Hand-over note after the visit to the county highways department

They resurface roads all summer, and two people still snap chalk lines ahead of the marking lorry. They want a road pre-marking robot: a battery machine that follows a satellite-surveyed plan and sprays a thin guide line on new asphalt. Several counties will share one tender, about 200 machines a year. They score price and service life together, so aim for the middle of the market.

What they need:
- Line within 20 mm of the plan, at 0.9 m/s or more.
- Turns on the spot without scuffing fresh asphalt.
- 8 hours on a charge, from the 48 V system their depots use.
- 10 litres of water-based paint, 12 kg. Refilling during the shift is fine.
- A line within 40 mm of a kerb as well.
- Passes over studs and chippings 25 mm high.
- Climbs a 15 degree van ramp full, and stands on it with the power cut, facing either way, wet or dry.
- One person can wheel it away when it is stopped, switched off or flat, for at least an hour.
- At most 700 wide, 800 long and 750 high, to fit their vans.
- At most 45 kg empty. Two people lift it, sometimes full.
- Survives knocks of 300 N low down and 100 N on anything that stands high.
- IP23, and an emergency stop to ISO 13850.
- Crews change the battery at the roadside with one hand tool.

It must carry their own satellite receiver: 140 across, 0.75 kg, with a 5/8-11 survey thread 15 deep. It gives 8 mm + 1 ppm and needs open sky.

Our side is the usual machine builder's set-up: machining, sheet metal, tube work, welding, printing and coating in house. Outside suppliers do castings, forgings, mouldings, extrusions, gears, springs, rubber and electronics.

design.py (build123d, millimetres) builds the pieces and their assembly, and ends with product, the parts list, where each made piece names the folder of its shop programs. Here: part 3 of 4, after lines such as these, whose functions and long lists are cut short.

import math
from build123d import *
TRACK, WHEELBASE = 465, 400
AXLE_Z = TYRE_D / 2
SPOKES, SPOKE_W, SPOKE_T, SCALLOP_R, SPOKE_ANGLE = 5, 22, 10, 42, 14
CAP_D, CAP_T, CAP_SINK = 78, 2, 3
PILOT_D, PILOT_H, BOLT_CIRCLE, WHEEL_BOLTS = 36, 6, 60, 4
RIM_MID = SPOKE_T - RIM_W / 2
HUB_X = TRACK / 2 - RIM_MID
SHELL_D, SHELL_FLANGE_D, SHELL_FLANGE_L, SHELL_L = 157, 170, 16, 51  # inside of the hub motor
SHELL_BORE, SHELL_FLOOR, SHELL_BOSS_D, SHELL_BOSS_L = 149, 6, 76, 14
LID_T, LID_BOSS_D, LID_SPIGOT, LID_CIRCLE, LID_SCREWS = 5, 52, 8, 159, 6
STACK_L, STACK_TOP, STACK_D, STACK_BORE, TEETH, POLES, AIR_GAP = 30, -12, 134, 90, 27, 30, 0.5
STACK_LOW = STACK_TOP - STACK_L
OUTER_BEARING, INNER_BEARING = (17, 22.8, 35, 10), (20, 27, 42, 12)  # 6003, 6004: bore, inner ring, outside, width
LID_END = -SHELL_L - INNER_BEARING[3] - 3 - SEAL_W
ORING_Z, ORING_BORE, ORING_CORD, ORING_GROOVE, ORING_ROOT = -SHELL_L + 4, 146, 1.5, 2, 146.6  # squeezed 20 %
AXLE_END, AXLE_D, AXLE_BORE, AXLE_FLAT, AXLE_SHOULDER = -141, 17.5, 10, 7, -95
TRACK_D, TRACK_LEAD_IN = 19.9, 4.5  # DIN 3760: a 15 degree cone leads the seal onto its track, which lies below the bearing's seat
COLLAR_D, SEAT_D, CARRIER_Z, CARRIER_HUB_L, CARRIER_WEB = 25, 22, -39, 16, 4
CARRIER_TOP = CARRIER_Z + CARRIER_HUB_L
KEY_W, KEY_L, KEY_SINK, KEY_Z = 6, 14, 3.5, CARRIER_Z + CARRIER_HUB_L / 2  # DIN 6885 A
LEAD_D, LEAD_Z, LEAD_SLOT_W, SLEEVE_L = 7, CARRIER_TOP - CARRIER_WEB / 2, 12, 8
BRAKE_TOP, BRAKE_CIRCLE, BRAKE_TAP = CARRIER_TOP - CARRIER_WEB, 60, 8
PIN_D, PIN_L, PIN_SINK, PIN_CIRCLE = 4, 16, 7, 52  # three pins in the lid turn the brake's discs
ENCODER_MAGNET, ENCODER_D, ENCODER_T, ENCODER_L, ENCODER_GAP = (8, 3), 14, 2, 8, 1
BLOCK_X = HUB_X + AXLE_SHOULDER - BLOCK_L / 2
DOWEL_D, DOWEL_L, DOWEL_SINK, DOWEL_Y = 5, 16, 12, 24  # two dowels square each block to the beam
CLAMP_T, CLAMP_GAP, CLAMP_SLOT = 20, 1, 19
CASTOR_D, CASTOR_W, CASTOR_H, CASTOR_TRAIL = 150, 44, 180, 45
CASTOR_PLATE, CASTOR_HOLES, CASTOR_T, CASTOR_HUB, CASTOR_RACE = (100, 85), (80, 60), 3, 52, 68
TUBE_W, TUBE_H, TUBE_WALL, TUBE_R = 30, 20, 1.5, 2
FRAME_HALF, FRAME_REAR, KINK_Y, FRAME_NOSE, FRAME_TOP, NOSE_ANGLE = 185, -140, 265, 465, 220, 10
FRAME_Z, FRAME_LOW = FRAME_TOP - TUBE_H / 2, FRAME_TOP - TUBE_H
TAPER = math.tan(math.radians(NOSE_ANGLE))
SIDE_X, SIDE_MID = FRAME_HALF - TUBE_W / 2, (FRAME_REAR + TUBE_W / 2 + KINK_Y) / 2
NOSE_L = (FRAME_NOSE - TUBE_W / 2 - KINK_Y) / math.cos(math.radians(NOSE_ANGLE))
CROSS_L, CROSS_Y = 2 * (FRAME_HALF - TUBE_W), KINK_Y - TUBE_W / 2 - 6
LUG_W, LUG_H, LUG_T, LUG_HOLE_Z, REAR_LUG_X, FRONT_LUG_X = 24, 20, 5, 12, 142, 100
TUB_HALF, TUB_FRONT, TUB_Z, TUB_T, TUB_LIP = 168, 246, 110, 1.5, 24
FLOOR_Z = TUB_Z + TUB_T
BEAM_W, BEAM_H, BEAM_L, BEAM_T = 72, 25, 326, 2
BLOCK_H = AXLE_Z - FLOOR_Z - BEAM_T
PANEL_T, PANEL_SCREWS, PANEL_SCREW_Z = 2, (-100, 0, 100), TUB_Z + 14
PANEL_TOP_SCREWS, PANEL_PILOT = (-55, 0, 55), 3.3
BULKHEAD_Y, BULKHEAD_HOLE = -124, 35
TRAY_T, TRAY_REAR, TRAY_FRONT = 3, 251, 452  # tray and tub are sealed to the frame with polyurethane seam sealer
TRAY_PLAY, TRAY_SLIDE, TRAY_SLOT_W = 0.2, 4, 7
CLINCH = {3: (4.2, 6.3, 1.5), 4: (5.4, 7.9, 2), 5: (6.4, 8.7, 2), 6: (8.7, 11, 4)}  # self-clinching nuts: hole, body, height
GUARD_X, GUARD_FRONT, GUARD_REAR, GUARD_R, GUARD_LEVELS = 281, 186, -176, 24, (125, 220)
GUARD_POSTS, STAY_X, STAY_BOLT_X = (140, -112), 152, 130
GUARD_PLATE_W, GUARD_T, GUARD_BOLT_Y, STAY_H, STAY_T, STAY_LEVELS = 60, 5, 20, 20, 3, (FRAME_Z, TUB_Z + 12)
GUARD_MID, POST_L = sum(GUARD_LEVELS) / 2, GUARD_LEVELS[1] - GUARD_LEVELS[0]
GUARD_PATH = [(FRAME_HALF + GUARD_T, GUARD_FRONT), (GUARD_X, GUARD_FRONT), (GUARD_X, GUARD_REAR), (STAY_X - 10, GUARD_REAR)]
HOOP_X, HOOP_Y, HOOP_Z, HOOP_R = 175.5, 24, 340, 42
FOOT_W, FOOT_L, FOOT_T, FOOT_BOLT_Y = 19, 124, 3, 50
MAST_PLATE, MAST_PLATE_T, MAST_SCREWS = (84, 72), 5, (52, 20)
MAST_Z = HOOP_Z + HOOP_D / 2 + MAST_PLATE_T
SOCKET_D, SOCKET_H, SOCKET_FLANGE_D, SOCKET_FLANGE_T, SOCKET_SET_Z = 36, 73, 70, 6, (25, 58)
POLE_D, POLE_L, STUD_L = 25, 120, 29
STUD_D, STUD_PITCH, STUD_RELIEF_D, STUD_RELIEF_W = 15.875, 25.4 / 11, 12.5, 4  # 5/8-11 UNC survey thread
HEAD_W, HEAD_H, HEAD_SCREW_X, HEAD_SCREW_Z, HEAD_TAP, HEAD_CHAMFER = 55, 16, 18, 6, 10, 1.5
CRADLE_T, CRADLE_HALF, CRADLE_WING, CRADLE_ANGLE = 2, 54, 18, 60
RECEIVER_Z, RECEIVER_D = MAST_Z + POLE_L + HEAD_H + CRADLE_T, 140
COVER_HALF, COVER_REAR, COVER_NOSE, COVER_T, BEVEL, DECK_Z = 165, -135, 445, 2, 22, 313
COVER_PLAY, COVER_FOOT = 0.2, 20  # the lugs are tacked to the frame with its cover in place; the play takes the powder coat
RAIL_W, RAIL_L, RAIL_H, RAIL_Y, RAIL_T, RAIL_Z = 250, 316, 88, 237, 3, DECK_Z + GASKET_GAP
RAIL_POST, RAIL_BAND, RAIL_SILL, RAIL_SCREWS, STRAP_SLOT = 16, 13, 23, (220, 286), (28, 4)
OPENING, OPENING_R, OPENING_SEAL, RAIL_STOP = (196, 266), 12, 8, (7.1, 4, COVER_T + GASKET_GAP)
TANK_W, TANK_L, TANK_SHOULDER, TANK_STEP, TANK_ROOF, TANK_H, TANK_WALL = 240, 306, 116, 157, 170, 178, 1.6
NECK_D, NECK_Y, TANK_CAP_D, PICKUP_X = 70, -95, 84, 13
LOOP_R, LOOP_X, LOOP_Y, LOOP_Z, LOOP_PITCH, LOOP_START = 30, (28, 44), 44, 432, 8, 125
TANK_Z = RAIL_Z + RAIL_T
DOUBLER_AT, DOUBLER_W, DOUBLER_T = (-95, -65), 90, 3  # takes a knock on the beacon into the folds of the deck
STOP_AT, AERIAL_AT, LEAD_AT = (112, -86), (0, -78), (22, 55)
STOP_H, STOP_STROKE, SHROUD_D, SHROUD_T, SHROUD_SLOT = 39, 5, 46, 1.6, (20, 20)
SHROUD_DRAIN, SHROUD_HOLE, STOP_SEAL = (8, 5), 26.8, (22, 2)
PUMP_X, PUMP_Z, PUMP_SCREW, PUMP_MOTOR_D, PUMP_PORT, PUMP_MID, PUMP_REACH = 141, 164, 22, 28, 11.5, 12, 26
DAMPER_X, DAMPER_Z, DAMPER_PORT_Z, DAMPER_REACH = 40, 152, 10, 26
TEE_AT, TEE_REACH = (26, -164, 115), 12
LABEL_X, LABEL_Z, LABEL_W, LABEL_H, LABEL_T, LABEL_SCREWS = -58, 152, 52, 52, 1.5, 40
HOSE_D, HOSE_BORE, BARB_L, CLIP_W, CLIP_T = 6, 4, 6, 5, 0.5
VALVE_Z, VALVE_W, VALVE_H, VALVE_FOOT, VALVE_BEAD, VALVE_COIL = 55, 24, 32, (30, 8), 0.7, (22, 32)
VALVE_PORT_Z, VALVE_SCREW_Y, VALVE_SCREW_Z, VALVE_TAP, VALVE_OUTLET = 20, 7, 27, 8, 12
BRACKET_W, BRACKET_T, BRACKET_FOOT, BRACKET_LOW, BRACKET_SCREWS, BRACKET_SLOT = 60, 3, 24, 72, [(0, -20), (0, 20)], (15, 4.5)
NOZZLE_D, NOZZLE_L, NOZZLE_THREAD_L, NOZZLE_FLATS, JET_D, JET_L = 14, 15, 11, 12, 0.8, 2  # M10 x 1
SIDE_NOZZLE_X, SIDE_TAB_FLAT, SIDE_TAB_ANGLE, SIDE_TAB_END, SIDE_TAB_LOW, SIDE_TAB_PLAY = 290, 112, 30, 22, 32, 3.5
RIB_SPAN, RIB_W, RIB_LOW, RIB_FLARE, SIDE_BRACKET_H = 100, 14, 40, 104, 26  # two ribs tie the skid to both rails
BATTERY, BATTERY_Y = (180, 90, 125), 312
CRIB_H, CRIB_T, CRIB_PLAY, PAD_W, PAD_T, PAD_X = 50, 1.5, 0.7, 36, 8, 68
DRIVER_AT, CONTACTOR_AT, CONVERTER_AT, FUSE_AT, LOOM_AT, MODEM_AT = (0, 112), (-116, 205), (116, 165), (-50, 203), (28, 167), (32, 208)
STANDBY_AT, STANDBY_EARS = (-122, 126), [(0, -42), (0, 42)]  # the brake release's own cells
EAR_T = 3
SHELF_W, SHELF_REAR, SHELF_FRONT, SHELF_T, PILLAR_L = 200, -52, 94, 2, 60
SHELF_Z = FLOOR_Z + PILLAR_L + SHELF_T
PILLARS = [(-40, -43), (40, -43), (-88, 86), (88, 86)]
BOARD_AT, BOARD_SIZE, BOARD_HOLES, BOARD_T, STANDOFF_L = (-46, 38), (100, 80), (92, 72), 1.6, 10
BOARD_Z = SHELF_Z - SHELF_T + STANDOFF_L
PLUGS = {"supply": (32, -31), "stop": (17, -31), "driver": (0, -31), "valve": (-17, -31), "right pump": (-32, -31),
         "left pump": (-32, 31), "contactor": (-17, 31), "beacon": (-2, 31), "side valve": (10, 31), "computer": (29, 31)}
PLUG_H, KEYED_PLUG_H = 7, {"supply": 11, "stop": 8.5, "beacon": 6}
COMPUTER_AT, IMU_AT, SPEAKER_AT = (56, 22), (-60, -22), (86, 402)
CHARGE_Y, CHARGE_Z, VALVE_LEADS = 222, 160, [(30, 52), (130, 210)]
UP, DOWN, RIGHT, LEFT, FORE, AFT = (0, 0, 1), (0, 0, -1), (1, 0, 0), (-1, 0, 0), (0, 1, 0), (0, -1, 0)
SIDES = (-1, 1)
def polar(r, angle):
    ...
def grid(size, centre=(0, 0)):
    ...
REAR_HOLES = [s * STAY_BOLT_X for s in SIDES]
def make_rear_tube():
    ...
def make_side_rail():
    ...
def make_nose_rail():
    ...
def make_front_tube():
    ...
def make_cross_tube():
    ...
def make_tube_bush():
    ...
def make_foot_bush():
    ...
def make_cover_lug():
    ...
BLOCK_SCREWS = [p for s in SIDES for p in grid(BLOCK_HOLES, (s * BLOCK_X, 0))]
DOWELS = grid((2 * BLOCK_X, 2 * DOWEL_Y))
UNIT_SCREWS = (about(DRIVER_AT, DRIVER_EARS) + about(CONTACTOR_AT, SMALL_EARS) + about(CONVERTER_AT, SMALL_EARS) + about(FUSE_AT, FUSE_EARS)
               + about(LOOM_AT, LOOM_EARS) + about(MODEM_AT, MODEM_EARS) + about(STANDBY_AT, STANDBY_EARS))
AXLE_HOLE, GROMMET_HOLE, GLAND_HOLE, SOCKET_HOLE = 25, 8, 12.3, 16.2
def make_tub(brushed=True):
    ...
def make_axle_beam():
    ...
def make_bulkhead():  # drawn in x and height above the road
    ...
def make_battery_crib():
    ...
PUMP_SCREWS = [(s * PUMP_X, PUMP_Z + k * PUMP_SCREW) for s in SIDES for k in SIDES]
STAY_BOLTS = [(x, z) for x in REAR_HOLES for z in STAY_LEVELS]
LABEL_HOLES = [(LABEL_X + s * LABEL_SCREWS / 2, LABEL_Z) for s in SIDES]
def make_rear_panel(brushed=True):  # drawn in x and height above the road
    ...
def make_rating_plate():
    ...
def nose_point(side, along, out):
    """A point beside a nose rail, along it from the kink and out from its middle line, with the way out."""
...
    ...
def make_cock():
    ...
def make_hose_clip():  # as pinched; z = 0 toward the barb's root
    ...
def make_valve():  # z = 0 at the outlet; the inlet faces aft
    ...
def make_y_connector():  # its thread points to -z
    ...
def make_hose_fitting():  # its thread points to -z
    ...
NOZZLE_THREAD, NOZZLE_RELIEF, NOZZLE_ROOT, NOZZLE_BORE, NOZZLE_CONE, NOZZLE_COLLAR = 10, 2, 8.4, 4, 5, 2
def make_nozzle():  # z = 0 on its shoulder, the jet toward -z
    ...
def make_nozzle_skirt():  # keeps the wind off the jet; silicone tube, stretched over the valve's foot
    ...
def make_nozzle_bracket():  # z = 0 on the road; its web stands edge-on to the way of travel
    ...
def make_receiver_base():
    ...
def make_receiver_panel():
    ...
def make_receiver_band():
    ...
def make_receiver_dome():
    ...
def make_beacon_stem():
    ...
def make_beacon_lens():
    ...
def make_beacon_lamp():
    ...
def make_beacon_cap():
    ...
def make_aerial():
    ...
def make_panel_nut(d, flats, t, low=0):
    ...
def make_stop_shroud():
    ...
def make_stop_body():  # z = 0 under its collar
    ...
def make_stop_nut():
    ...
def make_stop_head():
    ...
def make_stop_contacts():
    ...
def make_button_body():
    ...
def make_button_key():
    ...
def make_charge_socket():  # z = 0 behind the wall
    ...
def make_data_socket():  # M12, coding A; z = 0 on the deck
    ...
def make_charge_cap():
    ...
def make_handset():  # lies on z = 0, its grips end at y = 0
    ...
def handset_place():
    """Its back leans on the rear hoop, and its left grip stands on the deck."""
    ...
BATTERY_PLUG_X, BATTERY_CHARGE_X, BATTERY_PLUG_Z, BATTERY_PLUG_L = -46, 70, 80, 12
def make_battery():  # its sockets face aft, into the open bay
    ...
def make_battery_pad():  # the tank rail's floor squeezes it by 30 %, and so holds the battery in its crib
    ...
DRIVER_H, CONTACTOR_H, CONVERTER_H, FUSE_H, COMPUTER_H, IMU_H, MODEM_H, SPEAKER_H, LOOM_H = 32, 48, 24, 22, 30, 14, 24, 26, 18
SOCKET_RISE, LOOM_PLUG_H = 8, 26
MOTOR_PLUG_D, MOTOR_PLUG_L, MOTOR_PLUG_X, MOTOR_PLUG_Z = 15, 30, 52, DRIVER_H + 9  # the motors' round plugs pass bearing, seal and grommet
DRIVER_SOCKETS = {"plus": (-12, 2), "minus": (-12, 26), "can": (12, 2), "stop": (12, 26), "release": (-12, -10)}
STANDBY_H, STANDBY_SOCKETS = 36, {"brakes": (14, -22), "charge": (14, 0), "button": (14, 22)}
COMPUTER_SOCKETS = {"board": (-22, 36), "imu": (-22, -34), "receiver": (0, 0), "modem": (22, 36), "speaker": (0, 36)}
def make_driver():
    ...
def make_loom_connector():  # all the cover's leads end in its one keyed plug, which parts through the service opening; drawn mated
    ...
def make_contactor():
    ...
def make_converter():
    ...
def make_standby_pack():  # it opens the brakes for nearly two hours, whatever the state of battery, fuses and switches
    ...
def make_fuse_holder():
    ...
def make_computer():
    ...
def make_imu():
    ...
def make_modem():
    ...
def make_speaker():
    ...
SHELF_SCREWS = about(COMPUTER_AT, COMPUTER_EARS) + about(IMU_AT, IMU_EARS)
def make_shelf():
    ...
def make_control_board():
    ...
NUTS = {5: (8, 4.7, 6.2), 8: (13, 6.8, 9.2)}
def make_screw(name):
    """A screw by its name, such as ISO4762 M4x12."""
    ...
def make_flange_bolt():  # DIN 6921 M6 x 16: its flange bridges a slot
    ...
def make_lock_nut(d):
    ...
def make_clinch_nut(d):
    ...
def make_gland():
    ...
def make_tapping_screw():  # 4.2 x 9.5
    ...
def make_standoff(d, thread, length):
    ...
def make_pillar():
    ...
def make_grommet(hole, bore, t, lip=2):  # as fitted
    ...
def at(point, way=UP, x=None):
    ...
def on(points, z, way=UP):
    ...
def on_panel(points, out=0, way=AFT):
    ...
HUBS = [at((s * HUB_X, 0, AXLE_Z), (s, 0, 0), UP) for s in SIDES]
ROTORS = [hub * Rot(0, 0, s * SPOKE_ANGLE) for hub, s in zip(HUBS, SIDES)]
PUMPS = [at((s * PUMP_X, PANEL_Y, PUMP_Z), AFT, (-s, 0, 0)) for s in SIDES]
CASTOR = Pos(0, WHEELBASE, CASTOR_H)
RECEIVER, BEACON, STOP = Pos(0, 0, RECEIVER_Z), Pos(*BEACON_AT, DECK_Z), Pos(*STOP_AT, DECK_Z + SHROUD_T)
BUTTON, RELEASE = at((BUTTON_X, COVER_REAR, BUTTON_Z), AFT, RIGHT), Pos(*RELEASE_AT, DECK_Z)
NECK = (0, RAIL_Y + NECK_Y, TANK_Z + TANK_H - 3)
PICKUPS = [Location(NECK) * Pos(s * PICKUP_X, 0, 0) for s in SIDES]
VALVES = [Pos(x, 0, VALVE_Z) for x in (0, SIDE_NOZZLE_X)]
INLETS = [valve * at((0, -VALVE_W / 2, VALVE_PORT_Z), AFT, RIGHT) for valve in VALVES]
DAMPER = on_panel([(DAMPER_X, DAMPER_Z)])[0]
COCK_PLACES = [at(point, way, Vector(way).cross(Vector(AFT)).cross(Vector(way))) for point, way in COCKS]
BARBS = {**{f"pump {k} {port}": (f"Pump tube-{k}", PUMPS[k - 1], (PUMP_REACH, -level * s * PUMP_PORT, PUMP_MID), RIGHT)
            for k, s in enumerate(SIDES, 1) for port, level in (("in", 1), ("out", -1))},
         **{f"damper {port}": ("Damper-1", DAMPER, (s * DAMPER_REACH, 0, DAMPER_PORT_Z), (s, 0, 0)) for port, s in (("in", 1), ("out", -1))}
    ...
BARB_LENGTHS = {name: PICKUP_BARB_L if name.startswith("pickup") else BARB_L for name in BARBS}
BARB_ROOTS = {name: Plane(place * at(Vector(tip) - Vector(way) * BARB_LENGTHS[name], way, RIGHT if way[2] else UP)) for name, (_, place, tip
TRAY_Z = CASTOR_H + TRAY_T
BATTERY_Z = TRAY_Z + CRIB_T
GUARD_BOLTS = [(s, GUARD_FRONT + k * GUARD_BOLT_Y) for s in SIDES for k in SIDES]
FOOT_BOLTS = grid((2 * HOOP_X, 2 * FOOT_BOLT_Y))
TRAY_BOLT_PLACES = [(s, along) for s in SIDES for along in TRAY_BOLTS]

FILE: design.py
BUSHES = [*[at((x, FRAME_REAR, FRAME_Z), AFT) for x in REAR_HOLES], *[at((s * FRAME_HALF, y, FRAME_Z), (s, 0, 0)) for s, y in GUARD_BOLTS],
          *[at(*nose_point(s, along, TUBE_W / 2)) for s, along in TRAY_BOLT_PLACES]]
DOUBLER_Z = DECK_Z - COVER_T - DOUBLER_T

# Screws in tapped holes and clinch nuts go in with medium thread locker, and the paint line's threads with sealant.
SCREWS = {"Wheel bolt": "ISO4017 M8x20", "Lid screw": "ISO7380 M4x12", "Brake screw": "ISO7380 M4x10", "Block bolt": "ISO4017 M8x20",
          "Clamp screw": "ISO4762 M6x30", "Castor bolt": "ISO4017 M8x20", "Guard bolt": "ISO7380 M6x16",
          "Stay bolt": "ISO7380 M6x16", "Hoop screw": "ISO4762 M5x12", "Socket screw": "ISO4762 M5x12", "Pole screw": "ISO4026 M5x6",
          "Cradle screw": "ISO7380 M4x10", "Cover screw": "ISO7380 M4x8", "Rail screw": "ISO7380 M4x8", "Beacon screw": "ISO7380 M4x12",
          "Panel screw": "ISO7380 M4x8", "Pump screw": "ISO7380 M3x8", "Plate screw": "ISO7380 M3x6", "Bracket screw": "ISO7380 M5x16",
          "Valve screw": "ISO7380 M4x8", "Unit screw": "ISO4762 M4x8", "Pillar screw": "ISO7380 M4x8",
          "Board screw": "ISO4762 M3x6"}

if __name__ == "__main__":
    screw = {name: make_screw(size) for name, size in SCREWS.items()}
    nut = {d: make_lock_nut(d) for d in NUTS}
    clinch = {d: make_clinch_nut(d) for d in CLINCH}
    copies = lambda piece, places: [place * piece for place in places]
    assembly = Compound(children=[
        Location((0, FRAME_REAR + TUBE_W / 2, FRAME_Z)) * make_rear_tube(),  # Rear tube-1
        *copies(make_side_rail(), [at((s * SIDE_X, SIDE_MID, FRAME_Z), (0, 0, s), FORE) for s in SIDES]),  # Side rail
        *copies(make_nose_rail(), [at(nose_point(s, NOSE_L / 2, 0)[0], (0, 0, s), (-s * TAPER, 1, 0)) for s in SIDES]),  # Nose rail
        Location((0, FRAME_NOSE - TUBE_W / 2, FRAME_Z), (0, 0, 180)) * make_front_tube(),  # Front tube-1
        Location((0, CROSS_Y, FRAME_Z)) * make_cross_tube(),  # Cross tube-1
        *copies(make_tube_bush(), BUSHES),  # Tube bush
        *copies(make_foot_bush(), on(FOOT_BOLTS, FRAME_TOP)),  # Foot bush
        *copies(make_cover_lug(), [at((x, y - way[1] * (COVER_T + COVER_PLAY + LUG_T), FRAME_TOP), way, (-way[1], 0, 0)) for x, y, way in COVER_SCREWS]),  # Cover lug
        Location((0, 0, TUB_Z)) * make_tub(),  # Tub-1
        Location((0, 0, FLOOR_Z)) * make_axle_beam(),  # Axle beam-1
        at((0, BULKHEAD_Y + TUB_T, 0), AFT, RIGHT) * make_bulkhead(),  # Bulkhead-1
        *copies(make_grommet(BULKHEAD_HOLE, PUMP_MOTOR_D, TUB_T, 3.5), [at((s * PUMP_X, BULKHEAD_Y, PUMP_Z), AFT) for s in SIDES]),  # Pump grommet
        *copies(clinch[6], [at((x, FRAME_REAR + TUB_T, STAY_LEVELS[1]), FORE) for x in REAR_HOLES]),  # Stay nut
        *copies(clinch[4], on(UNIT_SCREWS, TUB_Z, DOWN) + [at((x, FRAME_REAR + TUB_T, PANEL_SCREW_Z), FORE) for x in PANEL_SCREWS]),  # Tub nut
        at((0, FRAME_REAR, 0), AFT, RIGHT) * make_rear_panel(),  # Rear panel-1
        *copies(clinch[3], on_panel(PUMP_SCREWS + LABEL_HOLES, -PANEL_T, FORE)),  # Panel nut
        *copies(screw["Panel screw"], on_panel([(x, PANEL_SCREW_Z) for x in PANEL_SCREWS])),  # Panel screw
        *copies(make_tapping_screw(), on_panel([(x, FRAME_Z) for x in PANEL_TOP_SCREWS])),  # Panel top screw
        on_panel([(LABEL_X, LABEL_Z)])[0] * make_rating_plate(),  # Rating plate-1
        *copies(screw["Plate screw"], on_panel(LABEL_HOLES, LABEL_T)),  # Plate screw

        Location((0, 0, CASTOR_H)) * make_castor_tray(),  # Castor tray-1
        *copies(make_flange_bolt(), [at(*nose_point(s, along, TUBE_W / 2 + TRAY_PLAY + TRAY_T)) for s, along in TRAY_BOLT_PLACES]),  # Tray bolt
        *copies(clinch[4], on(NOSE_SCREWS, CASTOR_H, DOWN)),  # Tray nut
        CASTOR * make_castor_plate(),  # Castor plate-1
        CASTOR * make_castor_fork(),  # Castor fork-1
        CASTOR * at(CASTOR_AXLE, RIGHT) * make_castor_hub(),  # Castor hub-1
        CASTOR * at(CASTOR_AXLE, RIGHT) * make_castor_tyre(),  # Castor tyre-1
        *copies(screw["Castor bolt"], on(grid(CASTOR_HOLES, (0, WHEELBASE)), CASTOR_H - CASTOR_T, DOWN)),  # Castor bolt
        *copies(nut[8], on(grid(CASTOR_HOLES, (0, WHEELBASE)), TRAY_Z)),  # Castor nut

        *copies(make_axle_block(), [Pos(s * BLOCK_X, 0, AXLE_Z) for s in SIDES]),  # Axle block
        *copies(make_pin(DOWEL_D, DOWEL_L), on(DOWELS, AXLE_Z - BLOCK_H + DOWEL_SINK - DOWEL_L)),  # Block dowel
        *copies(make_axle_clamp(), [Pos(s * BLOCK_X, 0, AXLE_Z + CLAMP_GAP) for s in SIDES]),  # Axle clamp
        *copies(screw["Block bolt"], on(BLOCK_SCREWS, TUB_Z, DOWN)),  # Block bolt
        *copies(screw["Clamp screw"], on(BLOCK_SCREWS, AXLE_Z + CLAMP_GAP + CLAMP_T)),  # Clamp screw
        *copies(make_grommet(AXLE_HOLE, TRACK_D, TUB_T), [at((s * TUB_HALF, 0, AXLE_Z), (s, 0, 0)) for s in SIDES]),  # Axle grommet
        *copies(make_axle(), HUBS),  # Axle
        *copies(make_key(), [hub * at((SEAT_D / 2 - KEY_SINK, 0, KEY_Z), RIGHT, UP) for hub in HUBS]),  # Key
        *copies(make_stator_carrier(), HUBS),  # Stator carrier
        *copies(make_lead_sleeve(), [hub * at((-AXLE_BORE / 2, 0, LEAD_Z), LEFT) for hub in HUBS]),  # Lead sleeve
        *copies(make_stator_stack(), HUBS),  # Stator stack
        *copies(make_stator_winding(), HUBS),  # Stator winding
        *copies(make_brake_body(), HUBS),  # Brake body
        *copies(screw["Brake screw"], [hub * p for hub in HUBS for p in on(BRAKE_SCREWS, CARRIER_TOP)]),  # Brake screw
        *copies(make_brake_rotor(), ROTORS),  # Brake rotor
        *copies(make_pin(PIN_D, PIN_L), [hub * p for hub in ROTORS for p in on(PIN_HOLES, -SHELL_L - PIN_SINK)]),  # Brake pin
        *copies(make_encoder_head(), HUBS),  # Encoder head
        *copies(make_bearing_ring(OUTER_BEARING, False), [hub * Pos(0, 0, -SHELL_BOSS_L) for hub in HUBS]),  # Shell bearing inner
        *copies(make_bearing_ring(OUTER_BEARING, True), [hub * Pos(0, 0, -SHELL_BOSS_L) for hub in ROTORS]),  # Shell bearing outer
        *copies(make_bearing_ring(INNER_BEARING, False), [hub * Pos(0, 0, LID_FLOOR) for hub in HUBS]),  # Lid bearing inner
        *copies(make_bearing_ring(INNER_BEARING, True), [hub * Pos(0, 0, LID_FLOOR) for hub in ROTORS]),  # Lid bearing outer
        *copies(make_motor_shell(), ROTORS),  # Motor shell
        *copies(make_magnet_ring(), ROTORS),  # Magnet ring
        *copies(make_motor_lid(), ROTORS),  # Motor lid
        *copies(make_pin(*ENCODER_MAGNET, 0.2), [hub * Pos(0, 0, MAGNET_Z) for hub in ROTORS]),  # Encoder magnet
        *copies(make_shaft_seal(), [hub * Pos(0, 0, LID_END + 0.5) for hub in ROTORS]),  # Shaft seal
        *copies(make_o_ring(ORING_BORE, ORING_CORD), [hub * Pos(0, 0, ORING_Z) for hub in ROTORS]),  # Lid O-ring
        *copies(screw["Lid screw"], [hub * p for hub in ROTORS for p in on(LID_HOLES, -SHELL_L - LID_T, DOWN)]),  # Lid screw
        *copies(make_wheel(), ROTORS),  # Wheel
        *copies(make_tyre(), [hub * Pos(0, 0, RIM_MID) for hub in ROTORS]),  # Tyre
        *copies(make_inner_tube(), ROTORS),  # Inner tube
        *copies(make_hub_plate(), [hub * Pos(0, 0, SPOKE_T - CAP_SINK) for hub in ROTORS]),  # Hub plate
        *copies(screw["Wheel bolt"], [hub * p for hub in ROTORS for p in on(WHEEL_HOLES, SPOKE_T - CAP_SINK + CAP_T)]),  # Wheel bolt

        *copies(make_guard_rail(), [at((0, 0, z), (0, 0, s), (s, 0, 0)) for s in SIDES for z in GUARD_LEVELS]),  # Guard rail
        *copies(make_guard_post(), [p for s in SIDES for p in [Pos(s * GUARD_X, y, GUARD_MID) for y in GUARD_POSTS] + [Pos(s * STAY_X, GUARD_REAR, GUARD_MID) * Rot(0, 0, 90)]]),  # Guard post
        *copies(make_guard_plate(), [at((s * FRAME_HALF, GUARD_FRONT, GUARD_MID), (s, 0, 0), (0, s, 0)) for s in SIDES]),  # Guard plate
        *copies(make_guard_stay(), [at((0, 0, z), (0, 0, s), (s, 0, 0)) for s in SIDES for z in STAY_LEVELS]),  # Guard stay

        *copies(make_rail_plug(), [at((s * GUARD_PATH[-1][0], GUARD_REAR, z), (-s, 0, 0)) for s in SIDES for z in GUARD_LEVELS]),  # Rail plug
        *copies(screw["Guard bolt"], [at((s * (FRAME_HALF + GUARD_T), y, FRAME_Z), (s, 0, 0)) for s, y in GUARD_BOLTS]),  # Guard bolt
        *copies(screw["Stay bolt"], on_panel(STAY_BOLTS, STAY_T)),  # Stay bolt

        *copies(make_hoop(), [Pos(0, s * HOOP_Y, FRAME_TOP + FOOT_T) for s in SIDES]),  # Hoop
        *copies(make_hoop_foot(), [Pos(s * HOOP_X, 0, FRAME_TOP) for s in SIDES]),  # Hoop foot
        *copies(screw["Hoop screw"], on(FOOT_BOLTS, FRAME_TOP + FOOT_T)),  # Hoop screw
        Location((0, 0, MAST_Z - MAST_PLATE_T)) * make_mast_plate(),  # Mast plate-1
        Location((0, 0, MAST_Z)) * make_mast_socket(),  # Mast socket-1
        *copies(screw["Socket screw"], on(grid(MAST_SCREWS), MAST_Z + SOCKET_FLANGE_T)),  # Socket screw
        Location((0, 0, MAST_Z)) * make_mast_pole(),  # Mast pole-1
        *copies(screw["Pole screw"], [at((0, POLE_R + 6, MAST_Z + z), FORE) for z in SOCKET_SET_Z]),  # Pole screw
        Location((0, 0, MAST_Z + POLE_L)) * make_mast_head(),  # Mast head-1
        Location((0, 0, RECEIVER_Z - CRADLE_T)) * make_receiver_cradle(),  # Receiver cradle-1
        *copies(screw["Cradle screw"], [at((s * HEAD_SCREW_X, -HEAD_W / 2 - CRADLE_T, MAST_Z + POLE_L + HEAD_SCREW_Z), AFT) for s in SIDES]),  # Cradle screw
        RECEIVER * make_receiver_base(),  # Receiver base-1
        RECEIVER * make_receiver_panel(),  # Receiver panel-1
        RECEIVER * make_receiver_band(),  # Receiver band-1
        RECEIVER * make_receiver_dome(),  # Receiver dome-1

        Location((0, 0, DECK_Z)) * make_cover(),  # Cover-1
        *copies(screw["Cover screw"], [at((x, y, FRAME_TOP + LUG_HOLE_Z), way) for x, y, way in COVER_SCREWS]),  # Cover screw
        Location((0, 0, FRAME_TOP)) * make_cover_gasket(),  # Cover gasket-1
        Location((0, 0, DOUBLER_Z)) * make_beacon_doubler(),  # Beacon doubler-1
        *copies(clinch[4], on(BEACON_SCREWS, DOUBLER_Z, DOWN)),  # Cover nut
        *copies(make_standoff(*RAIL_STOP), on(grid(RAIL_SCREWS, (0, RAIL_Y)), DECK_Z - COVER_T)),  # Rail stop
        Location((0, RAIL_Y, DECK_Z)) * make_rail_gasket(),  # Rail gasket-1
        Location((0, RAIL_Y, RAIL_Z)) * make_tank_rail(),  # Tank rail-1
        *copies(screw["Rail screw"], on(grid(RAIL_SCREWS, (0, RAIL_Y)), TANK_Z)),  # Rail screw
        Location((0, RAIL_Y, TANK_Z)) * make_tank(),  # Tank-1
        Location(NECK) * make_tank_cap(),  # Tank cap-1
        Location(NECK) * make_cap_insert(),  # Cap insert-1
        *copies(make_pickup(), PICKUPS),  # Pickup
        BEACON * make_beacon_stem(),  # Beacon stem-1
        BEACON * make_beacon_lamp(),  # Beacon lamp-1
        BEACON * make_beacon_lens(),  # Beacon lens-1
        BEACON * make_beacon_cap(),  # Beacon cap-1
        *copies(screw["Beacon screw"], on(BEACON_SCREWS, DECK_Z + 4)),  # Beacon screw
        Location((*AERIAL_AT, DECK_Z)) * make_aerial(),  # Aerial-1
        at((*AERIAL_AT, DECK_Z - COVER_T), DOWN) * make_panel_nut(12, 17, 4),  # Aerial nut-1
        Location((*STOP_AT, DECK_Z)) * make_stop_shroud(),  # Stop shroud-1
        Location((*STOP_AT, DECK_Z + SHROUD_T / 2)) * make_o_ring(*STOP_SEAL),  # Stop seal-1
        STOP * make_stop_body(),  # Stop body-1
        STOP * make_stop_head(),  # Stop head-1
        STOP * make_stop_contacts(),  # Stop contacts-1
        Location((*STOP_AT, DECK_Z)) * make_stop_nut(),  # Stop nut-1
        BUTTON * make_button_body(),  # Power button body-1
        BUTTON * make_button_key(),  # Power button key-1
        BUTTON * make_panel_nut(19.08, 22, 3, -5),  # Power button nut-1
        RELEASE * make_button_body(),  # Release button body-1
        RELEASE * make_button_key(),  # Release button key-1
        RELEASE * make_panel_nut(19.08, 22, 3, -5),  # Release button nut-1
        BEACON * make_grommet(GROMMET_HOLE, 5, COVER_T + DOUBLER_T),  # Deck grommet-1
        Location((*LEAD_AT, DECK_Z)) * make_data_socket(),  # Data socket-1
        Location((*LEAD_AT, DECK_Z)) * make_panel_nut(16.08, 19, 3, -5),  # Data socket nut-1
        *copies(make_gland(), on(VALVE_LEADS, TUB_Z, DOWN)),  # Gland
        *copies(make_panel_nut(12, 18, 6), on(VALVE_LEADS, FLOOR_Z)),  # Gland nut
        handset_place() * make_handset(),  # Handset-1

        *copies(make_pump_motor(), PUMPS),  # Pump motor
        *copies(make_pump_flange(), PUMPS),  # Pump flange
        *copies(make_pump_head(), PUMPS),  # Pump head
        *copies(make_pump_tube(), PUMPS),  # Pump tube
        *copies(make_pump_rotor(), PUMPS),  # Pump rotor
        *copies(screw["Pump screw"], on_panel(PUMP_SCREWS, 3)),  # Pump screw
        DAMPER * make_damper(),  # Damper-1
        on_panel([(DAMPER_X, DAMPER_Z)], -PANEL_T, FORE)[0] * nut[5],  # Damper nut-1
        Location(TEE_AT) * make_tee(),  # Hose tee-1
        *copies(make_cock(), COCK_PLACES),  # Cock
        Location((0, 0, 0)) * make_nozzle_bracket(),  # Nozzle bracket-1
        *copies(screw["Bracket screw"], on(BRACKET_SCREWS, TUB_Z - BRACKET_T, DOWN)),  # Bracket screw
        *copies(nut[5], on(BRACKET_SCREWS, FLOOR_Z + BEAM_T)),  # Bracket nut
        Location((SIDE_NOZZLE_X, 0, 0)) * make_side_nozzle_tab(),  # Side nozzle tab-1
        *copies(make_skid_rib(), [Pos(SIDE_NOZZLE_X, s * (RIB_SPAN + BRACKET_T) / 2, 0) for s in SIDES]),  # Skid rib
        Location((SIDE_NOZZLE_X, 0, 0)) * make_side_valve_bracket(),  # Side valve bracket-1
        *copies(make_valve(), VALVES),  # Valve
        *copies(screw["Valve screw"], [valve * at((VALVE_W / 2 + BRACKET_T, s * VALVE_SCREW_Y, VALVE_SCREW_Z), RIGHT) for valve in VALVES for s in SIDES]),  # Valve screw
        INLETS[0] * make_y_connector(),  # Y connector-1
        INLETS[1] * make_hose_fitting(),  # Hose fitting-1
        *copies(make_nozzle(), VALVES),  # Nozzle
        *copies(make_nozzle_skirt(), [valve * Pos(0, 0, VALVE_FOOT[1]) for valve in VALVES]),  # Nozzle skirt
        *copies(make_hose_clip(), [root.location for root in BARB_ROOTS.values()]),  # Hose clip

        Location((0, BATTERY_Y, TRAY_Z)) * make_battery_crib(),  # Battery crib-1
        Location((0, BATTERY_Y, BATTERY_Z)) * make_battery(),  # Battery-1
        *copies(make_battery_pad(), [Pos(s * PAD_X, BATTERY_Y, BATTERY_Z + BATTERY[2]) for s in SIDES]),  # Battery pad
        Location((*DRIVER_AT, FLOOR_Z)) * make_driver(),  # Motor driver-1
        Location((*CONTACTOR_AT, FLOOR_Z)) * make_contactor(),  # Contactor-1
        Location((*CONVERTER_AT, FLOOR_Z)) * make_converter(),  # Converter-1
        Location((*FUSE_AT, FLOOR_Z)) * make_fuse_holder(),  # Fuse holder-1
        Location((*LOOM_AT, FLOOR_Z)) * make_loom_connector(),  # Loom connector-1
        Location((*STANDBY_AT, FLOOR_Z)) * make_standby_pack(),  # Standby pack-1
        at((TUB_HALF - TUB_T, CHARGE_Y, CHARGE_Z), RIGHT) * make_charge_socket(),  # Charge socket-1
        at((TUB_HALF - 2, CHARGE_Y, CHARGE_Z), RIGHT) * make_panel_nut(16.08, 18, 2, 2),  # Charge socket nut-1
        at((TUB_HALF - TUB_T, CHARGE_Y, CHARGE_Z), RIGHT) * make_charge_cap(),  # Charge cap-1
        *copies(make_pillar(), on(PILLARS, FLOOR_Z)),  # Pillar
        *copies(screw["Pillar screw"], on(PILLARS, TUB_Z, DOWN) + on(PILLARS, SHELF_Z)),  # Pillar screw
        Location((0, 0, SHELF_Z - SHELF_T)) * make_shelf(),  # Shelf-1
        *copies(clinch[4], on(SHELF_SCREWS, SHELF_Z - SHELF_T, DOWN)),  # Shelf nut
        *copies(make_standoff(4.2, 3, STANDOFF_L), on(grid(BOARD_HOLES, BOARD_AT), SHELF_Z - SHELF_T)),  # Standoff
        Location((*BOARD_AT, BOARD_Z)) * make_control_board(),  # Control board-1
        *copies(screw["Board screw"], on(grid(BOARD_HOLES, BOARD_AT), BOARD_Z + BOARD_T)),  # Board screw
        Location((*COMPUTER_AT, SHELF_Z)) * make_computer(),  # Computer-1
        Location((*IMU_AT, SHELF_Z)) * make_imu(),  # Inertial unit-1
        Location((*MODEM_AT, FLOOR_Z)) * make_modem(),  # Modem-1
        Location((*SPEAKER_AT, TRAY_Z)) * make_speaker(),  # Speaker-1
        *copies(screw["Unit screw"], on(UNIT_SCREWS, FLOOR_Z + EAR_T) + on(SHELF_SCREWS, SHELF_Z + EAR_T) + on(NOSE_SCREWS, TRAY_Z + EAR_T)),  # Unit screw
    ])

    # ============================================================ the product
    def each(piece, *which):
        """Copies by number; one number means all from 1 to it."""
        return [f"{piece}-{k}" for k in (range(1, which[0] + 1) if len(which) == 1 else range(which[0], which[1] + 1))]

    def made(material, finish, **more):
        return {"material": material, "finish": finish, **more}

    def unit(name, material, finish, grams, *threads, **more):
        return {"bought": name, "material": material, "finish": finish, "grams": grams, **({"threads": list(threads)} if threads else {}), **more}

    def thread(male, d, pitch, start, end):
        ends = [[0, 0, p] if isinstance(p, (int, float)) else list(p) for p in (start, end)]
        return {"male": male, "d": d, "pitch": pitch, "from": ends[0], "to": ends[1]}

    STEEL, SHEET_ALLOY, BAR_ALLOY, CAST_ALLOY = "mild steel S235", "aluminium 5052-H32", "aluminium 6061-T6", "aluminium A356"
    BLACK, LIME = "black paint", "#c3dc1e paint"
    MADE = {
        **{name: made(STEEL, BLACK) for name in ("Rear tube", "Side rail", "Nose rail", "Front tube", "Cross tube", "Tube bush", "Foot bush", "Cover lug", "Tub",
                                                 "Axle beam", "Castor tray", "Guard rail", "Guard post", "Guard plate", "Guard stay", "Side nozzle tab", "Hoop", "Hoop foot",
                                                 "Mast plate", "Hub plate", "Nozzle bracket", "Skid rib", "Side valve bracket", "Bulkhead", "Battery crib")},
        "Cover": made(SHEET_ALLOY, LIME), "Tank rail": made(SHEET_ALLOY, LIME), "Rating plate": made(SHEET_ALLOY, "white paint"),
        **{name: made(SHEET_ALLOY, BLACK) for name in ("Rear panel", "Receiver cradle")},
        "Beacon doubler": made(SHEET_ALLOY, LIME), "Cover gasket": made("foam", "black rubber"), "Rail gasket": made("foam", "black rubber"),
        "Shelf": made(SHEET_ALLOY, "aluminium"),
        "Mast socket": made(BAR_ALLOY, BLACK),
        "Mast pole": made(BAR_ALLOY, BLACK, threads=[thread(True, STUD_D, STUD_PITCH, POLE_L + STUD_RELIEF_W, POLE_L + STUD_L)]),
        "Mast head": made(BAR_ALLOY, BLACK, threads=[thread(False, STUD_D, STUD_PITCH, 0, HEAD_H)]),
        "Axle block": made(BAR_ALLOY, "aluminium"), "Axle clamp": made(BAR_ALLOY, "aluminium"), "Stator carrier": made(BAR_ALLOY, "aluminium"),
        "Wheel": made(CAST_ALLOY, "aluminium"), "Motor shell": made(CAST_ALLOY, BLACK), "Motor lid": made(CAST_ALLOY, BLACK),
        "Axle": made("steel C45", "zinc steel"),
        "Nozzle": made("stainless steel 303", "stainless steel", threads=[thread(True, NOZZLE_THREAD, 1, NOZZLE_RELIEF, NOZZLE_THREAD_L)]),
        "Nozzle skirt": made("silicone", "white plastic"), "Control board": made("FR4", "green"),
    }
    CASTOR_UNIT = "swivel castor, top plate 100 x 85, 150 x 44 rubber on a blue hub, 80 kg"
    MOTOR_UNIT = "frameless outer-rotor torque motor 149 x 30, 27 slots, 30 poles, 48 V 400 W, 14 N m, 38 N m peak at 23 A"
    BRAKE_UNIT = "spring-applied multi-disc brake 80 x 23, four discs, 20 N m, 24 V, 25 W to open and 4 W to stay open"
    DATA_UNIT = "circular connector M12 A, 5 pins, panel, front mount, 60 V, 4 A"
    TYRE_UNIT = "pneumatic tyre 12 1/2 x 2 1/4 (62-203) with inner tube, 70 kg"
    # The pumps' rollers are sprung: against a blocked jet they lift and the paint slips back, long before a clipped hose lets go.
    PUMP_UNIT = "peristaltic pump with gear motor 24 V 5 W, 100 ml/min, 100 kPa at most"
    RECEIVER_UNIT = "RTK GNSS receiver, 1408 channels, 9 to 28 V 3 W, 5/8-11 mount"
    BEACON_UNIT = "LED signal tower 60 mm, one tier, 24 V 2 W, on a pole with a folding foot"
    STOP_UNIT = "emergency stop button 22 mm, 30 mm head, twist release, 2 NC, IP65"
    BUTTON_UNITS = {"Power": "panel push button 19 mm, latching, flush, 5 A, IP65", "Release": "panel push button 19 mm, momentary, flush, 5 A, IP65"}
    CHARGE_UNIT = "GX aviation connector, 16 mm panel socket, 2 pins, 125 V, 7 A"
    TANK_UNIT = "canister 10 l with ring nut and vented two-port insert"
    AERIAL_UNIT = "4G and 2.4 GHz puck aerial 46 mm, two leads, M12 stud"
    BOUGHT = {
        **{name: {"bought": size, "finish": "stainless steel"} for name, size in SCREWS.items()},
        **{f"{name} nut": {"bought": f"ISO7040 M{d}"} for name, d in (("Castor", 8), ("Damper", 5), ("Bracket", 5))},
        **{f"{name} nut": {"bought": f"CLINCH M{d}"} for name, d in (("Panel", 3), ("Tub", 4), ("Cover", 4), ("Shelf", 4), ("Tray", 4), ("Stay", 6))},
        "Gland": {"bought": "GLAND M12", "finish": "black plastic"}, "Gland nut": {"bought": "ISO4035 M12x1.5"},
        "Rail plug": unit("ribbed end plug for round tube 12 x 2", "LDPE", "black plastic", 0.6), "Charge cap": unit("dust cap for a 16 mm panel socket", "rubber", "black rubber", 2),
        "Standoff": {"bought": f"STANDOFF M3x{STANDOFF_L}"}, "Rail stop": {"bought": f"STANDOFF M4x{RAIL_STOP[2]}"},
        "Panel top screw": {"bought": "TAPPING 4.2x9.5", "finish": "stainless steel"}, "Block dowel": {"bought": f"ISO2338 {DOWEL_D}x{DOWEL_L}"},
        "Tray bolt": unit("hex flange bolt M6 x 16, class 8.8, zinc plated, DIN 6921", "steel, class 8.8", "zinc steel", 8.2, thread(True, 6, 1, -2, -16)),
        "Brake pin": unit("hardened dowel pin 4 m6 x 16, steel, ISO 8734", "hardened steel, 60 HRC", "ground steel", 1.58),
        **{f"Shell bearing {ring}": {"bought": "BEARING 6003"} for ring in ("inner", "outer")},
        **{f"Lid bearing {ring}": {"bought": "BEARING 6004"} for ring in ("inner", "outer")},
        "Lid O-ring": {"bought": f"ORING {ORING_BORE}x{ORING_CORD}", "material": "rubber NBR", "finish": "black rubber"},
        "Shaft seal": unit("rotary shaft seal 20 x 35 x 7, type AS, nbr", "rubber", "black rubber", 10),
        "Key": unit("parallel key DIN6885 A 6 x 6 x 14, steel C45", "steel C45", "steel", 3.6),
        "Pillar": unit("hexagon standoff M4 x 60, female-female, 7 across flats, brass", "brass", "brass", 20, thread(False, 4, 0.7, 0, 10), thread(False, 4, 0.7, PILLAR_L, PILLAR_L - 10)),
        "Axle grommet": unit("rubber grommet for a 25 mm hole, bore 19, 1.5 mm panel", "rubber", "black rubber", 2),
        "Lead sleeve": unit("insulating sleeve 7 x 0.3, 8 long", "silicone", "white plastic", 0.1),
        "Pump grommet": unit("rubber grommet for a 35 mm hole, bore 27, 1.5 mm panel", "rubber", "black rubber", 5),
        "Deck grommet": unit("rubber grommet for an 8 mm hole, bore 5, 5 mm panel", "rubber", "black rubber", 0.4),
        "Castor plate": unit(CASTOR_UNIT, "zinc steel", "zinc steel", 290), "Castor fork": unit(CASTOR_UNIT, "zinc steel", "zinc steel", 480),
        "Castor hub": unit(CASTOR_UNIT, "PP", "#1f6fc4 plastic", 160), "Castor tyre": unit(CASTOR_UNIT, "rubber", "black rubber", 340),
        "Stator stack": unit(MOTOR_UNIT, "laminated silicon steel", "steel", 1060), "Stator winding": unit(MOTOR_UNIT, "copper", "copper", 560),
        "Magnet ring": unit(MOTOR_UNIT, "steel ring with neodymium magnets", "nickel", 680),
        "Brake body": unit(BRAKE_UNIT, "steel", "zinc steel", 500, *[thread(False, 4, 0.7, (x, y, BRAKE_TOP), (x, y, BRAKE_TOP - BRAKE_TAP)) for x, y in BRAKE_SCREWS]),
        "Brake rotor": unit(BRAKE_UNIT, "aluminium hub with friction discs", "dark grey paint", 65),
        "Encoder head": unit("on-axis absolute magnetic encoder, 14 bit, potted, 10 mm spigot, 5 V 0.1 W", "PA6-GF30", "black plastic", 3),
        "Encoder magnet": unit("diametrically magnetised disc magnet 8 x 3", "neodymium", "nickel", 1.1),
        "Tyre": unit(TYRE_UNIT, "rubber", "black rubber", 600),
        "Inner tube": unit(TYRE_UNIT, "rubber", "black rubber", 120),
        "Receiver base": unit(RECEIVER_UNIT, "magnesium alloy", "#c9cbcd paint", 520, thread(False, STUD_D, STUD_PITCH, 0, 15)),
        "Receiver panel": unit(RECEIVER_UNIT, "PC", "black plastic", 20), "Receiver band": unit(RECEIVER_UNIT, "TPU", "#2b83d0 plastic", 110),
        "Receiver dome": unit(RECEIVER_UNIT, "PC", "white plastic", 100),
        "Beacon stem": unit(BEACON_UNIT, "aluminium", "#ebe8df paint", 195), "Beacon lamp": unit(BEACON_UNIT, "PC", "#ff5a6e plastic", 25),
        "Beacon lens": unit(BEACON_UNIT, "PC", "#f2ccd0 plastic", 25), "Beacon cap": unit(BEACON_UNIT, "ABS", "#ebe8df plastic", 15),
        "Aerial": unit(AERIAL_UNIT, "ASA", "black plastic", 40, thread(True, 12, 1, 0, -12)),
        "Aerial nut": unit(AERIAL_UNIT, "nickel brass", "nickel", 4, thread(False, 12, 1, 0, 4)),
        "Stop shroud": unit("self-draining guard ring for a 22 mm emergency stop", "PA6", "#ffc814 plastic", 20),
        "Stop seal": {"bought": "ORING {}x{}".format(*STOP_SEAL), "material": "rubber EPDM", "finish": "black rubber"},
        "Stop body": unit(STOP_UNIT, "pa6", "black plastic", 14, thread(True, 22, 1.5, -13, -0.5)), "Stop head": unit(STOP_UNIT, "pa6", "red plastic", 9),
        "Stop contacts": unit(STOP_UNIT, "pa6", "grey plastic", 28), "Stop nut": unit(STOP_UNIT, "pa6", "grey plastic", 4, thread(False, 22, 1.5, -8, -2)),
        **{f"{job} button body": unit(name, "stainless steel 304", "stainless steel", 22, thread(True, 19, 1, 0, -16)) for job, name in BUTTON_UNITS.items()},
        **{f"{job} button key": unit(name, "stainless steel 304", "stainless steel", 3.6) for job, name in BUTTON_UNITS.items()},
        **{f"{job} button nut": unit(name, "nickel brass", "nickel", 4.2, thread(False, 19, 1, -2, -5)) for job, name in BUTTON_UNITS.items()},
        "Charge socket": unit(CHARGE_UNIT, "zinc alloy, nickel plated", "nickel", 12, thread(True, 16, 1, 0, 11.5)),
        "Charge socket nut": unit(CHARGE_UNIT, "nickel brass", "nickel", 1.4, thread(False, 16, 1, 2, 4)),
        "Data socket": unit(DATA_UNIT, "brass, nickel plated", "nickel", 21, thread(True, 16, 1.5, -15, 0), thread(False, 12, 1, -5, 4)),
        "Data socket nut": unit(DATA_UNIT, "brass, nickel plated", "nickel", 2.8, thread(False, 16, 1.5, -5, -2)),
        "Handset": unit("two-stick radio handset 2.4 GHz with its own battery", "ABS", "#38383e plastic", 380, prop=True),
        "Tank": unit(TANK_UNIT, "HDPE", "#f5f1e6 plastic", 560, thread(True, NECK_D, 6, (0, NECK_Y, TANK_H - 18), (0, NECK_Y, TANK_H - 3))),
        "Tank cap": unit(TANK_UNIT, "PP", "#6470c0 plastic", 28, thread(False, NECK_D, 6, -15, 0)), "Cap insert": unit(TANK_UNIT, "PP", "#6470c0 plastic", 9),
        "Pickup": unit("dip tube 6 x 4 with snap-in plug, barbed elbow for 4 mm hose and foot strainer", "PP", "white plastic", 6),
        "Pump motor": unit(PUMP_UNIT, "steel", "zinc steel", 85), "Pump flange": unit(PUMP_UNIT, "acetal (POM)", "white plastic", 6),
        "Pump head": unit(PUMP_UNIT, "PC", "#8fd9a8 plastic", 7), "Pump rotor": unit(PUMP_UNIT, "acetal (POM)", "white plastic", 3),
        "Pump tube": unit(PUMP_UNIT, "silicone", "white plastic", 2),
        "Damper": unit("pulsation damper 38 mm for 4 mm hose, M5 stud", "PP", "#dcdce0 plastic", 20, thread(True, 5, 0.8, 0, -10)),
        "Hose tee": unit("barbed tee for 4 mm hose", "PP", "white plastic", 1), "Cock": unit("miniature plug cock for 4 mm hose", "PP", "#f08a3c plastic", 4),
        "Hose clip": unit("one-ear hose clip for 6 mm hose, 5 wide", "stainless steel 304", "stainless steel", 0.6),
        "Valve": unit("solenoid valve 2/2, closed at rest, 24 V 4 W, M10 x 1 ports, IP65", "stainless steel 304", "stainless steel", 180, thread(False, 10, 1, 0, VALVE_OUTLET),
                      thread(False, 10, 1, (0, -VALVE_W / 2, VALVE_PORT_Z), (0, VALVE_TAP + 1 - VALVE_W / 2, VALVE_PORT_Z)),
                      *[thread(False, 4, 0.7, (VALVE_W / 2, s * VALVE_SCREW_Y, VALVE_SCREW_Z), (VALVE_W / 2 - VALVE_TAP, s * VALVE_SCREW_Y, VALVE_SCREW_Z)) for s in SIDES]),
        "Y connector": unit("Y connector M10 x 1 for two 4 mm hoses", "PP", "black plastic", 5, thread(True, 10, 1, 0, -6)),
        "Hose fitting": unit("straight hose barb M10 x 1 for 4 mm hose", "stainless steel 304", "stainless steel", 12, thread(True, 10, 1, 0, -VALVE_TAP)),
        "Battery": unit("lithium-ion battery pack 48 V 15 Ah, 13S3P, IP65, with 40 A protection board, thermistor and a fused charge port that gives no current", "lithium cells in ABS V0", "#24487c plastic", 3800),
        "Battery pad": unit("self-adhesive EPDM foam pad 36 x 36 x 8", "foam", "black rubber", 1.5),
        "Motor driver": unit("two-channel hub servo driver 24 to 60 V, 2 x 15 A, 2 x 30 A peak, CAN, absolute encoder inputs, two 24 V brake outputs, "
                             "a stop input that cuts torque and brakes, and a 24 V release input that feeds the brake outputs alone and bars the torque",
                             "aluminium", "black paint", 400),
        "Loom connector": unit("keyed connector with 14 contacts 60 V 5 A and 2 coaxial contacts, base and latching plug", "PA6-GF30 V0", "grey plastic", 60),
        "Contactor": unit("DC contactor 60 V 50 A with precharge and regeneration diode, coil 24 V 3 W", "PA6-GF30 V0", "black plastic", 150),
        "Converter": unit("DC-DC converter 36 to 60 V in, 24 V 3 A out", "aluminium", "aluminium", 90),
        "Standby pack": unit("DC buffer module 24 V 0.6 Ah, LiFePO4, with 3 W charger, protection board, thermistor and a fused 3 A output that an outside contact switches",
                             "lithium cells in ABS V0", "dark grey plastic", 230),
        "Fuse holder": unit("fuse holder with 40 A 58 V blade fuse and a 3 A branch fuse", "PA6-GF30 V0", "black plastic", 40),
        "Computer": unit("fanless navigation computer 24 V 6 W with CAN, serial and audio", "aluminium", "dark grey paint", 230),
        "Inertial unit": unit("inertial measuring unit, 4 g, 1000 deg/s, 5 V 0.3 W", "aluminium", "red paint", 25),
        "Modem": unit("4G modem and 2.4 GHz radio, 5 V 2 W", "aluminium", "grey paint", 90),
        "Speaker": unit("boxed loudspeaker 8 ohm 3 W, IP65", "ABS", "black plastic", 45),
    }

    def hub_parts(k):
        names = ["Wheel", "Tyre", "Inner tube", "Hub plate", "Motor shell", "Motor lid", "Magnet ring", "Encoder magnet", "Brake rotor", "Shaft seal", "Lid O-ring",
                 "Shell bearing outer", "Lid bearing outer"]
        return [f"{name}-{k}" for name in names] + share("Wheel bolt", WHEEL_BOLTS, k) + share("Lid screw", LID_SCREWS, k) + share("Brake pin", 3, k)

    def share(piece, count, k):
        """The k-th set of count copies."""
        return each(piece, count * (k - 1) + 1, count * k)

    BOTH = (1, 2)
    BUSHED = ["Rear tube-1", "Side rail-1", "Side rail-2", "Nose rail-1", "Nose rail-2"]  # two bushes in each
    WELDS = [  # MIG fillets and butts in steel; beam, crib and doubler are stitched on, the last by TIG; the bulkhead is welded all round
        *[(bush, tube) for k, tube in enumerate(BUSHED, 1) for bush in share("Tube bush", 2, k)],
        *[(bush, f"Side rail-{k}") for k in BOTH for bush in share("Foot bush", 2, k)], ("Beacon doubler-1", "Cover-1"),
        ("Rear tube-1", "Side rail-1"), ("Rear tube-1", "Side rail-2"), ("Side rail-1", "Nose rail-1"), ("Side rail-2", "Nose rail-2"),
        ("Nose rail-1", "Front tube-1"), ("Nose rail-2", "Front tube-1"), ("Cross tube-1", "Side rail-1"), ("Cross tube-1", "Side rail-2"),
        *[(lug, "Rear tube-1") for lug in each("Cover lug", 2)], *[(lug, "Front tube-1") for lug in each("Cover lug", 3, 4)],
        ("Tub-1", "Side rail-1"), ("Tub-1", "Side rail-2"), ("Tub-1", "Cross tube-1"), ("Axle beam-1", "Tub-1"), ("Battery crib-1", "Castor tray-1"),
        ("Bulkhead-1", "Tub-1"), ("Bulkhead-1", "Rear tube-1"),
        *[(other, rail) for k in BOTH for rail in share("Guard rail", 2, k) for other in share("Guard post", 3, k) + [f"Guard plate-{k}"]],
        *[(stay, f"Guard post-{3 * k}") for k in BOTH for stay in share("Guard stay", 2, k)], ("Side nozzle tab-1", "Guard rail-3"),
        *[(rib, other) for rib in each("Skid rib", 2) for other in ("Guard rail-3", "Guard rail-4", "Side valve bracket-1", "Side nozzle tab-1")],
        *[(other, hoop) for hoop in each("Hoop", 2) for other in each("Hoop foot", 2) + ["Mast plate-1"]]]
    TUB_NUTS = len(UNIT_SCREWS)
    PRESSED = [
        *[(n, "Tub-1") for n in each("Tub nut", TUB_NUTS + len(PANEL_SCREWS)) + each("Stay nut", 2)],
        *[(n, "Beacon doubler-1") for n in each("Cover nut", 4)], *[(n, "Cover-1") for n in each("Rail stop", 4)], *[(n, "Rear panel-1") for n in each("Panel nut", 6)],
        *[(n, "Castor tray-1") for n in each("Tray nut", 2)], *zip(each("Nozzle skirt", 2), each("Valve", 2)),
        *zip(each("Rail plug", 4), each("Guard rail", 4)), ("Charge cap-1", "Charge socket-1"),
        *[(n, "Shelf-1") for n in each("Shelf nut", 4) + each("Standoff", 4)],
        *[(pin, f"Axle block-{k}") for k in BOTH for pin in share("Block dowel", 2, k)], *[(pin, f"Motor lid-{k}") for k in BOTH for pin in share("Brake pin", 3, k)],
        *[(f"{a}-{k}", f"{b}-{k}") for k in BOTH for a, b in (("Stator carrier", "Axle"), ("Shell bearing outer", "Motor shell"), ("Lid bearing outer", "Motor lid"),
                                                             ("Shaft seal", "Motor lid"), ("Lead sleeve", "Axle"))]]
    CLIPS = dict(zip(BARBS, each("Hose clip", len(BARBS))))
    GLUED = [*[(pad, "Battery-1") for pad in each("Battery pad", 2)], *[("Cover gasket-1", tube) for tube in BUSHED + ["Front tube-1"]], ("Rail gasket-1", "Cover-1"),
             ("Beacon lamp-1", "Beacon stem-1"), ("Beacon lens-1", "Beacon stem-1"), ("Beacon cap-1", "Beacon lens-1"),
             *[(f"{a}-{k}", f"{b}-{k}") for k in BOTH for a, b in (("Stator stack", "Stator carrier"), ("Magnet ring", "Motor shell"), ("Encoder magnet", "Motor shell"), ("Encoder head", "Axle"))]]

    # ------------------------------------------------------------ cables and hoses
    def run(d, finish, *stations):
        """Stations are points, or (point, way)."""
        return {"d": d, "finish": finish, "through": [["chassis", *map(list, s)] if len(s) == 2 else ["chassis", list(s)] for s in stations]}

    def lay(d, finish, *corners):
        """A lead in straight runs, whose corners are rounded to over three diameters."""
        points = [Vector(p) for p in corners]
        ways = [(b - a).normalized() for a, b in zip(points, points[1:])]
        stations = [(points[0], ways[0])]
        for point, before, after in zip(points[1:], ways, ways[1:]):
            reach = 3.2 * d * math.tan(math.radians(before.get_angle(after) / 2))
            stations += [(point - before * reach, before), (point + after * reach, after)]
        return run(d, finish, *stations, (points[-1], ways[-1]))

    def bow(d, finish, start, end, height, *by):
        """A lead that leaves one upright socket, runs level by the points (x, y), and enters another."""
        return lay(d, finish, start, *[(p[0], p[1], height) for p in (start, *by, end)], end)

    def hose(start, *stations, end):  # pushed over barbs, which are drawn at the hose's outside diameter
        barb = lambda name, way: [(BARB_ROOTS[name].from_local_coords((0, 0, out)), BARB_ROOTS[name].z_dir * way) for out in (0, BARB_LENGTHS[name])[::way]]
        return run(HOSE_D, "white plastic", *barb(start, 1), *stations, *barb(end, -1))

    def service_loop(x):
        """One hanging turn, by quarters; the hose enters and leaves it going aft and down."""
        spokes = [polar(1, LOOP_START + 90 * k) for k in range(5)]
        return [((x + LOOP_PITCH * k / 4, LOOP_Y + LOOP_R * y, LOOP_Z + LOOP_R * z), (LOOP_PITCH / LOOP_R / math.tau, -z, y)) for k, (y, z) in enumerate(spokes)]

    def top(centre, socket, z):
        return (centre[0] + socket[0], centre[1] + socket[1], z)

    def beside(point, x):
        return (point[0] + x, *point[1:])

    plug = {name: top(BOARD_AT, spot, BOARD_Z + BOARD_T + KEYED_PLUG_H.get(name, PLUG_H)) for name, spot in PLUGS.items()}
    driver = {name: top(DRIVER_AT, spot, FLOOR_Z + DRIVER_H + SOCKET_RISE) for name, spot in DRIVER_SOCKETS.items()}
    computer = {name: top(COMPUTER_AT, spot, SHELF_Z + COMPUTER_H + SOCKET_RISE) for name, spot in COMPUTER_SOCKETS.items()}
    contactor = lambda x, y: top(CONTACTOR_AT, (x, y), FLOOR_Z + CONTACTOR_H + SOCKET_RISE)
    converter = lambda x, y: top(CONVERTER_AT, (x, y), FLOOR_Z + CONVERTER_H + SOCKET_RISE)
    fuse = lambda x, y: top(FUSE_AT, (x, y), FLOOR_Z + FUSE_H + SOCKET_RISE)
    battery = lambda x, out=0: (x, BATTERY_Y - BATTERY[1] / 2 - BATTERY_PLUG_L - out, BATTERY_Z + BATTERY_PLUG_Z)
    modem = lambda x: top(MODEM_AT, (x, -16), FLOOR_Z + MODEM_H + SOCKET_RISE)
    loom = lambda x, y: top(LOOM_AT, (x, y), FLOOR_Z + LOOM_H)
    loom_plug = lambda x, rise=0, y=0: top(LOOM_AT, (x, y), FLOOR_Z + LOOM_H + LOOM_PLUG_H + rise)
    standby = {name: top(STANDBY_AT, spot, FLOOR_Z + STANDBY_H + SOCKET_RISE) for name, spot in STANDBY_SOCKETS.items()}
    stop = lambda x, y: top(STOP_AT, (x, y), DECK_Z + SHROUD_T - 47)
    coil = lambda x, out=0: (x, VALVE_W / 2 + VALVE_COIL[1] + out, VALVE_Z + VALVE_PORT_Z)

    RED, BLACK_LEAD, GREY, YELLOW = "red plastic", "black plastic", "grey plastic", "yellow plastic"
    RAIL_TIE = (GUARD_X - 7, GUARD_LEVELS[0] - 7)  # hose and lead of the side valve run inside the lower rail; their ties aren't drawn

    def motor_leads(side):
        """The hybrid lead comes up the axle; its cores go on to encoder, winding and brake."""
        hub = lambda z, drop=0, y=0: (side * (HUB_X + z), y, AXLE_Z - drop)
        fan, rim, x = LEAD_Z - 12, STACK_BORE / 2 - 3.2, side * MOTOR_PLUG_X
        return [lay(LEAD_D, BLACK_LEAD, hub(fan), (x, 0, AXLE_Z), (x, DRIVER_AT[1] - 30, FLOOR_Z + MOTOR_PLUG_Z), (x, DRIVER_AT[1], FLOOR_Z + MOTOR_PLUG_Z)),
                lay(2, GREY, hub(fan, -2.2), hub(AXLE_TIP - ENCODER_L, -2.2)),
                *[lay(2, phase, hub(fan, 0, y), hub(LEAD_Z + 0.5, 0, y), hub(LEAD_Z + 0.5, rim, y), hub(STACK_LOW - 3.5, rim, y), hub(STACK_LOW - 3.5, 49.5, y))
                  for y, phase in ((-2, YELLOW), (0, "green plastic"), (2, "blue plastic"))],
                *[lay(1.2, core, hub(fan, 2.2, y), hub(LEAD_Z - 1.5, 2.2, y), hub(LEAD_Z - 1.5, 14, y), hub(LEAD_Z + 2.5, 22, 4 * y), hub(LEAD_Z + 2.5, 32, 4 * y), hub(BRAKE_TOP, 32, 4 * y))
                  for y, core in ((-1, RED), (1, BLACK_LEAD))]]

    # Rails
    #   48 V, 40 A: battery -> 40 A fuse -> contactor -> motor driver -> battery minus, in 4 mm2 (two motors at 23 A peak each, for seconds)
    #   48 V, 3 A: branch fuse -> power button -> converter; the charge socket goes to the battery's protected charge port
    #   24 V, 2 x 1 A: the driver's brake outputs, which it makes from its own 48 V, behind the contactor
    #   24 V, 3 A: standby pack -> the driver's release input; the converter keeps the pack charged with 3 W
    #   24 V, 3 A: converter -> control board -> computer and beacon; and, through the stop button's NC contacts, contactor coil, pumps and valves
    #   5 V and 3.3 V, 0.5 A: on the control board; the computer feeds inertial unit, modem and receiver, the driver feeds the encoders
    # Loads
    #   each hub motor, its brake and its encoder: one channel of the driver, by a hybrid lead through the hollow axle
    #   each pump, each valve, beacon, contactor coil: one MOSFET output of the control board, by a two-core lead; a pump runs only while a valve is open
    #   stop button: one contact opens the supply of coil, pumps and valves and is read by the board; the other opens the driver's stop input,
    #     which cuts torque and brake outputs; the computer runs on. The brakes close too at switch-off, on a blown fuse and on a flat battery
    #   release button: while it is held, the standby pack feeds both brakes (50 W to open, then 8 W) and the motors get no current, so that
    #     the robot can be wheeled when it is stopped, switched off or flat; let go, the brakes close
    #   driver and computer: CAN to the control board; receiver, inertial unit, modem and speaker: ports of the computer; aerial: two coaxial leads to the modem
    #   buttons, beacon, aerial and the receiver's socket sit in the cover, and are reached through the loom connector
    # Each pin-out on the control board has a plug of its own: supply JST VH, stop button Micro-Fit, beacon JST PH, the loads behind the stop
    #   button JST XH with 2 pins, driver XH with 3, computer XH with 4. So no lead can be plugged in ahead of the stop button by mistake
    CABLES = [
        *[lead for s in SIDES for lead in motor_leads(s)],
        lay(4, RED, battery(BATTERY_PLUG_X - 4), battery(BATTERY_PLUG_X - 4, 31), fuse(0, 19)), bow(4, RED, fuse(-4, -19), contactor(11, -6), 190),
        bow(4, RED, contactor(-11, -6), driver["plus"], 184), lay(4, BLACK_LEAD, battery(BATTERY_PLUG_X + 4), battery(BATTERY_PLUG_X + 4, 50), (*driver["minus"][:2], BATTERY_Z + BATTERY_PLUG_Z), driver["minus"]),
        lay(4, BLACK_LEAD, battery(BATTERY_CHARGE_X), battery(BATTERY_CHARGE_X, 31), (110, CHARGE_Y, BATTERY_Z + BATTERY_PLUG_Z), (110, CHARGE_Y, CHARGE_Z), (TUB_HALF - TUB_T - 12, CHARGE_Y, CHARGE_Z)),
        bow(2.5, RED, fuse(5, -19), loom(-35, 4), 156), bow(2.5, RED, loom(35, -4), converter(-14, 12), 158),
        bow(2.5, BLACK_LEAD, converter(-14, -12), beside(driver["minus"], 4), 176, (20, 150)), bow(4, GREY, converter(10, -12), plug["supply"], 226, (14, 100), (14, 7)),
        bow(3, GREY, plug["driver"], driver["can"], 208, (-10, 50)), bow(3, GREY, plug["contactor"], contactor(0, 12), 214), bow(4, GREY, plug["computer"], computer["board"], 236),
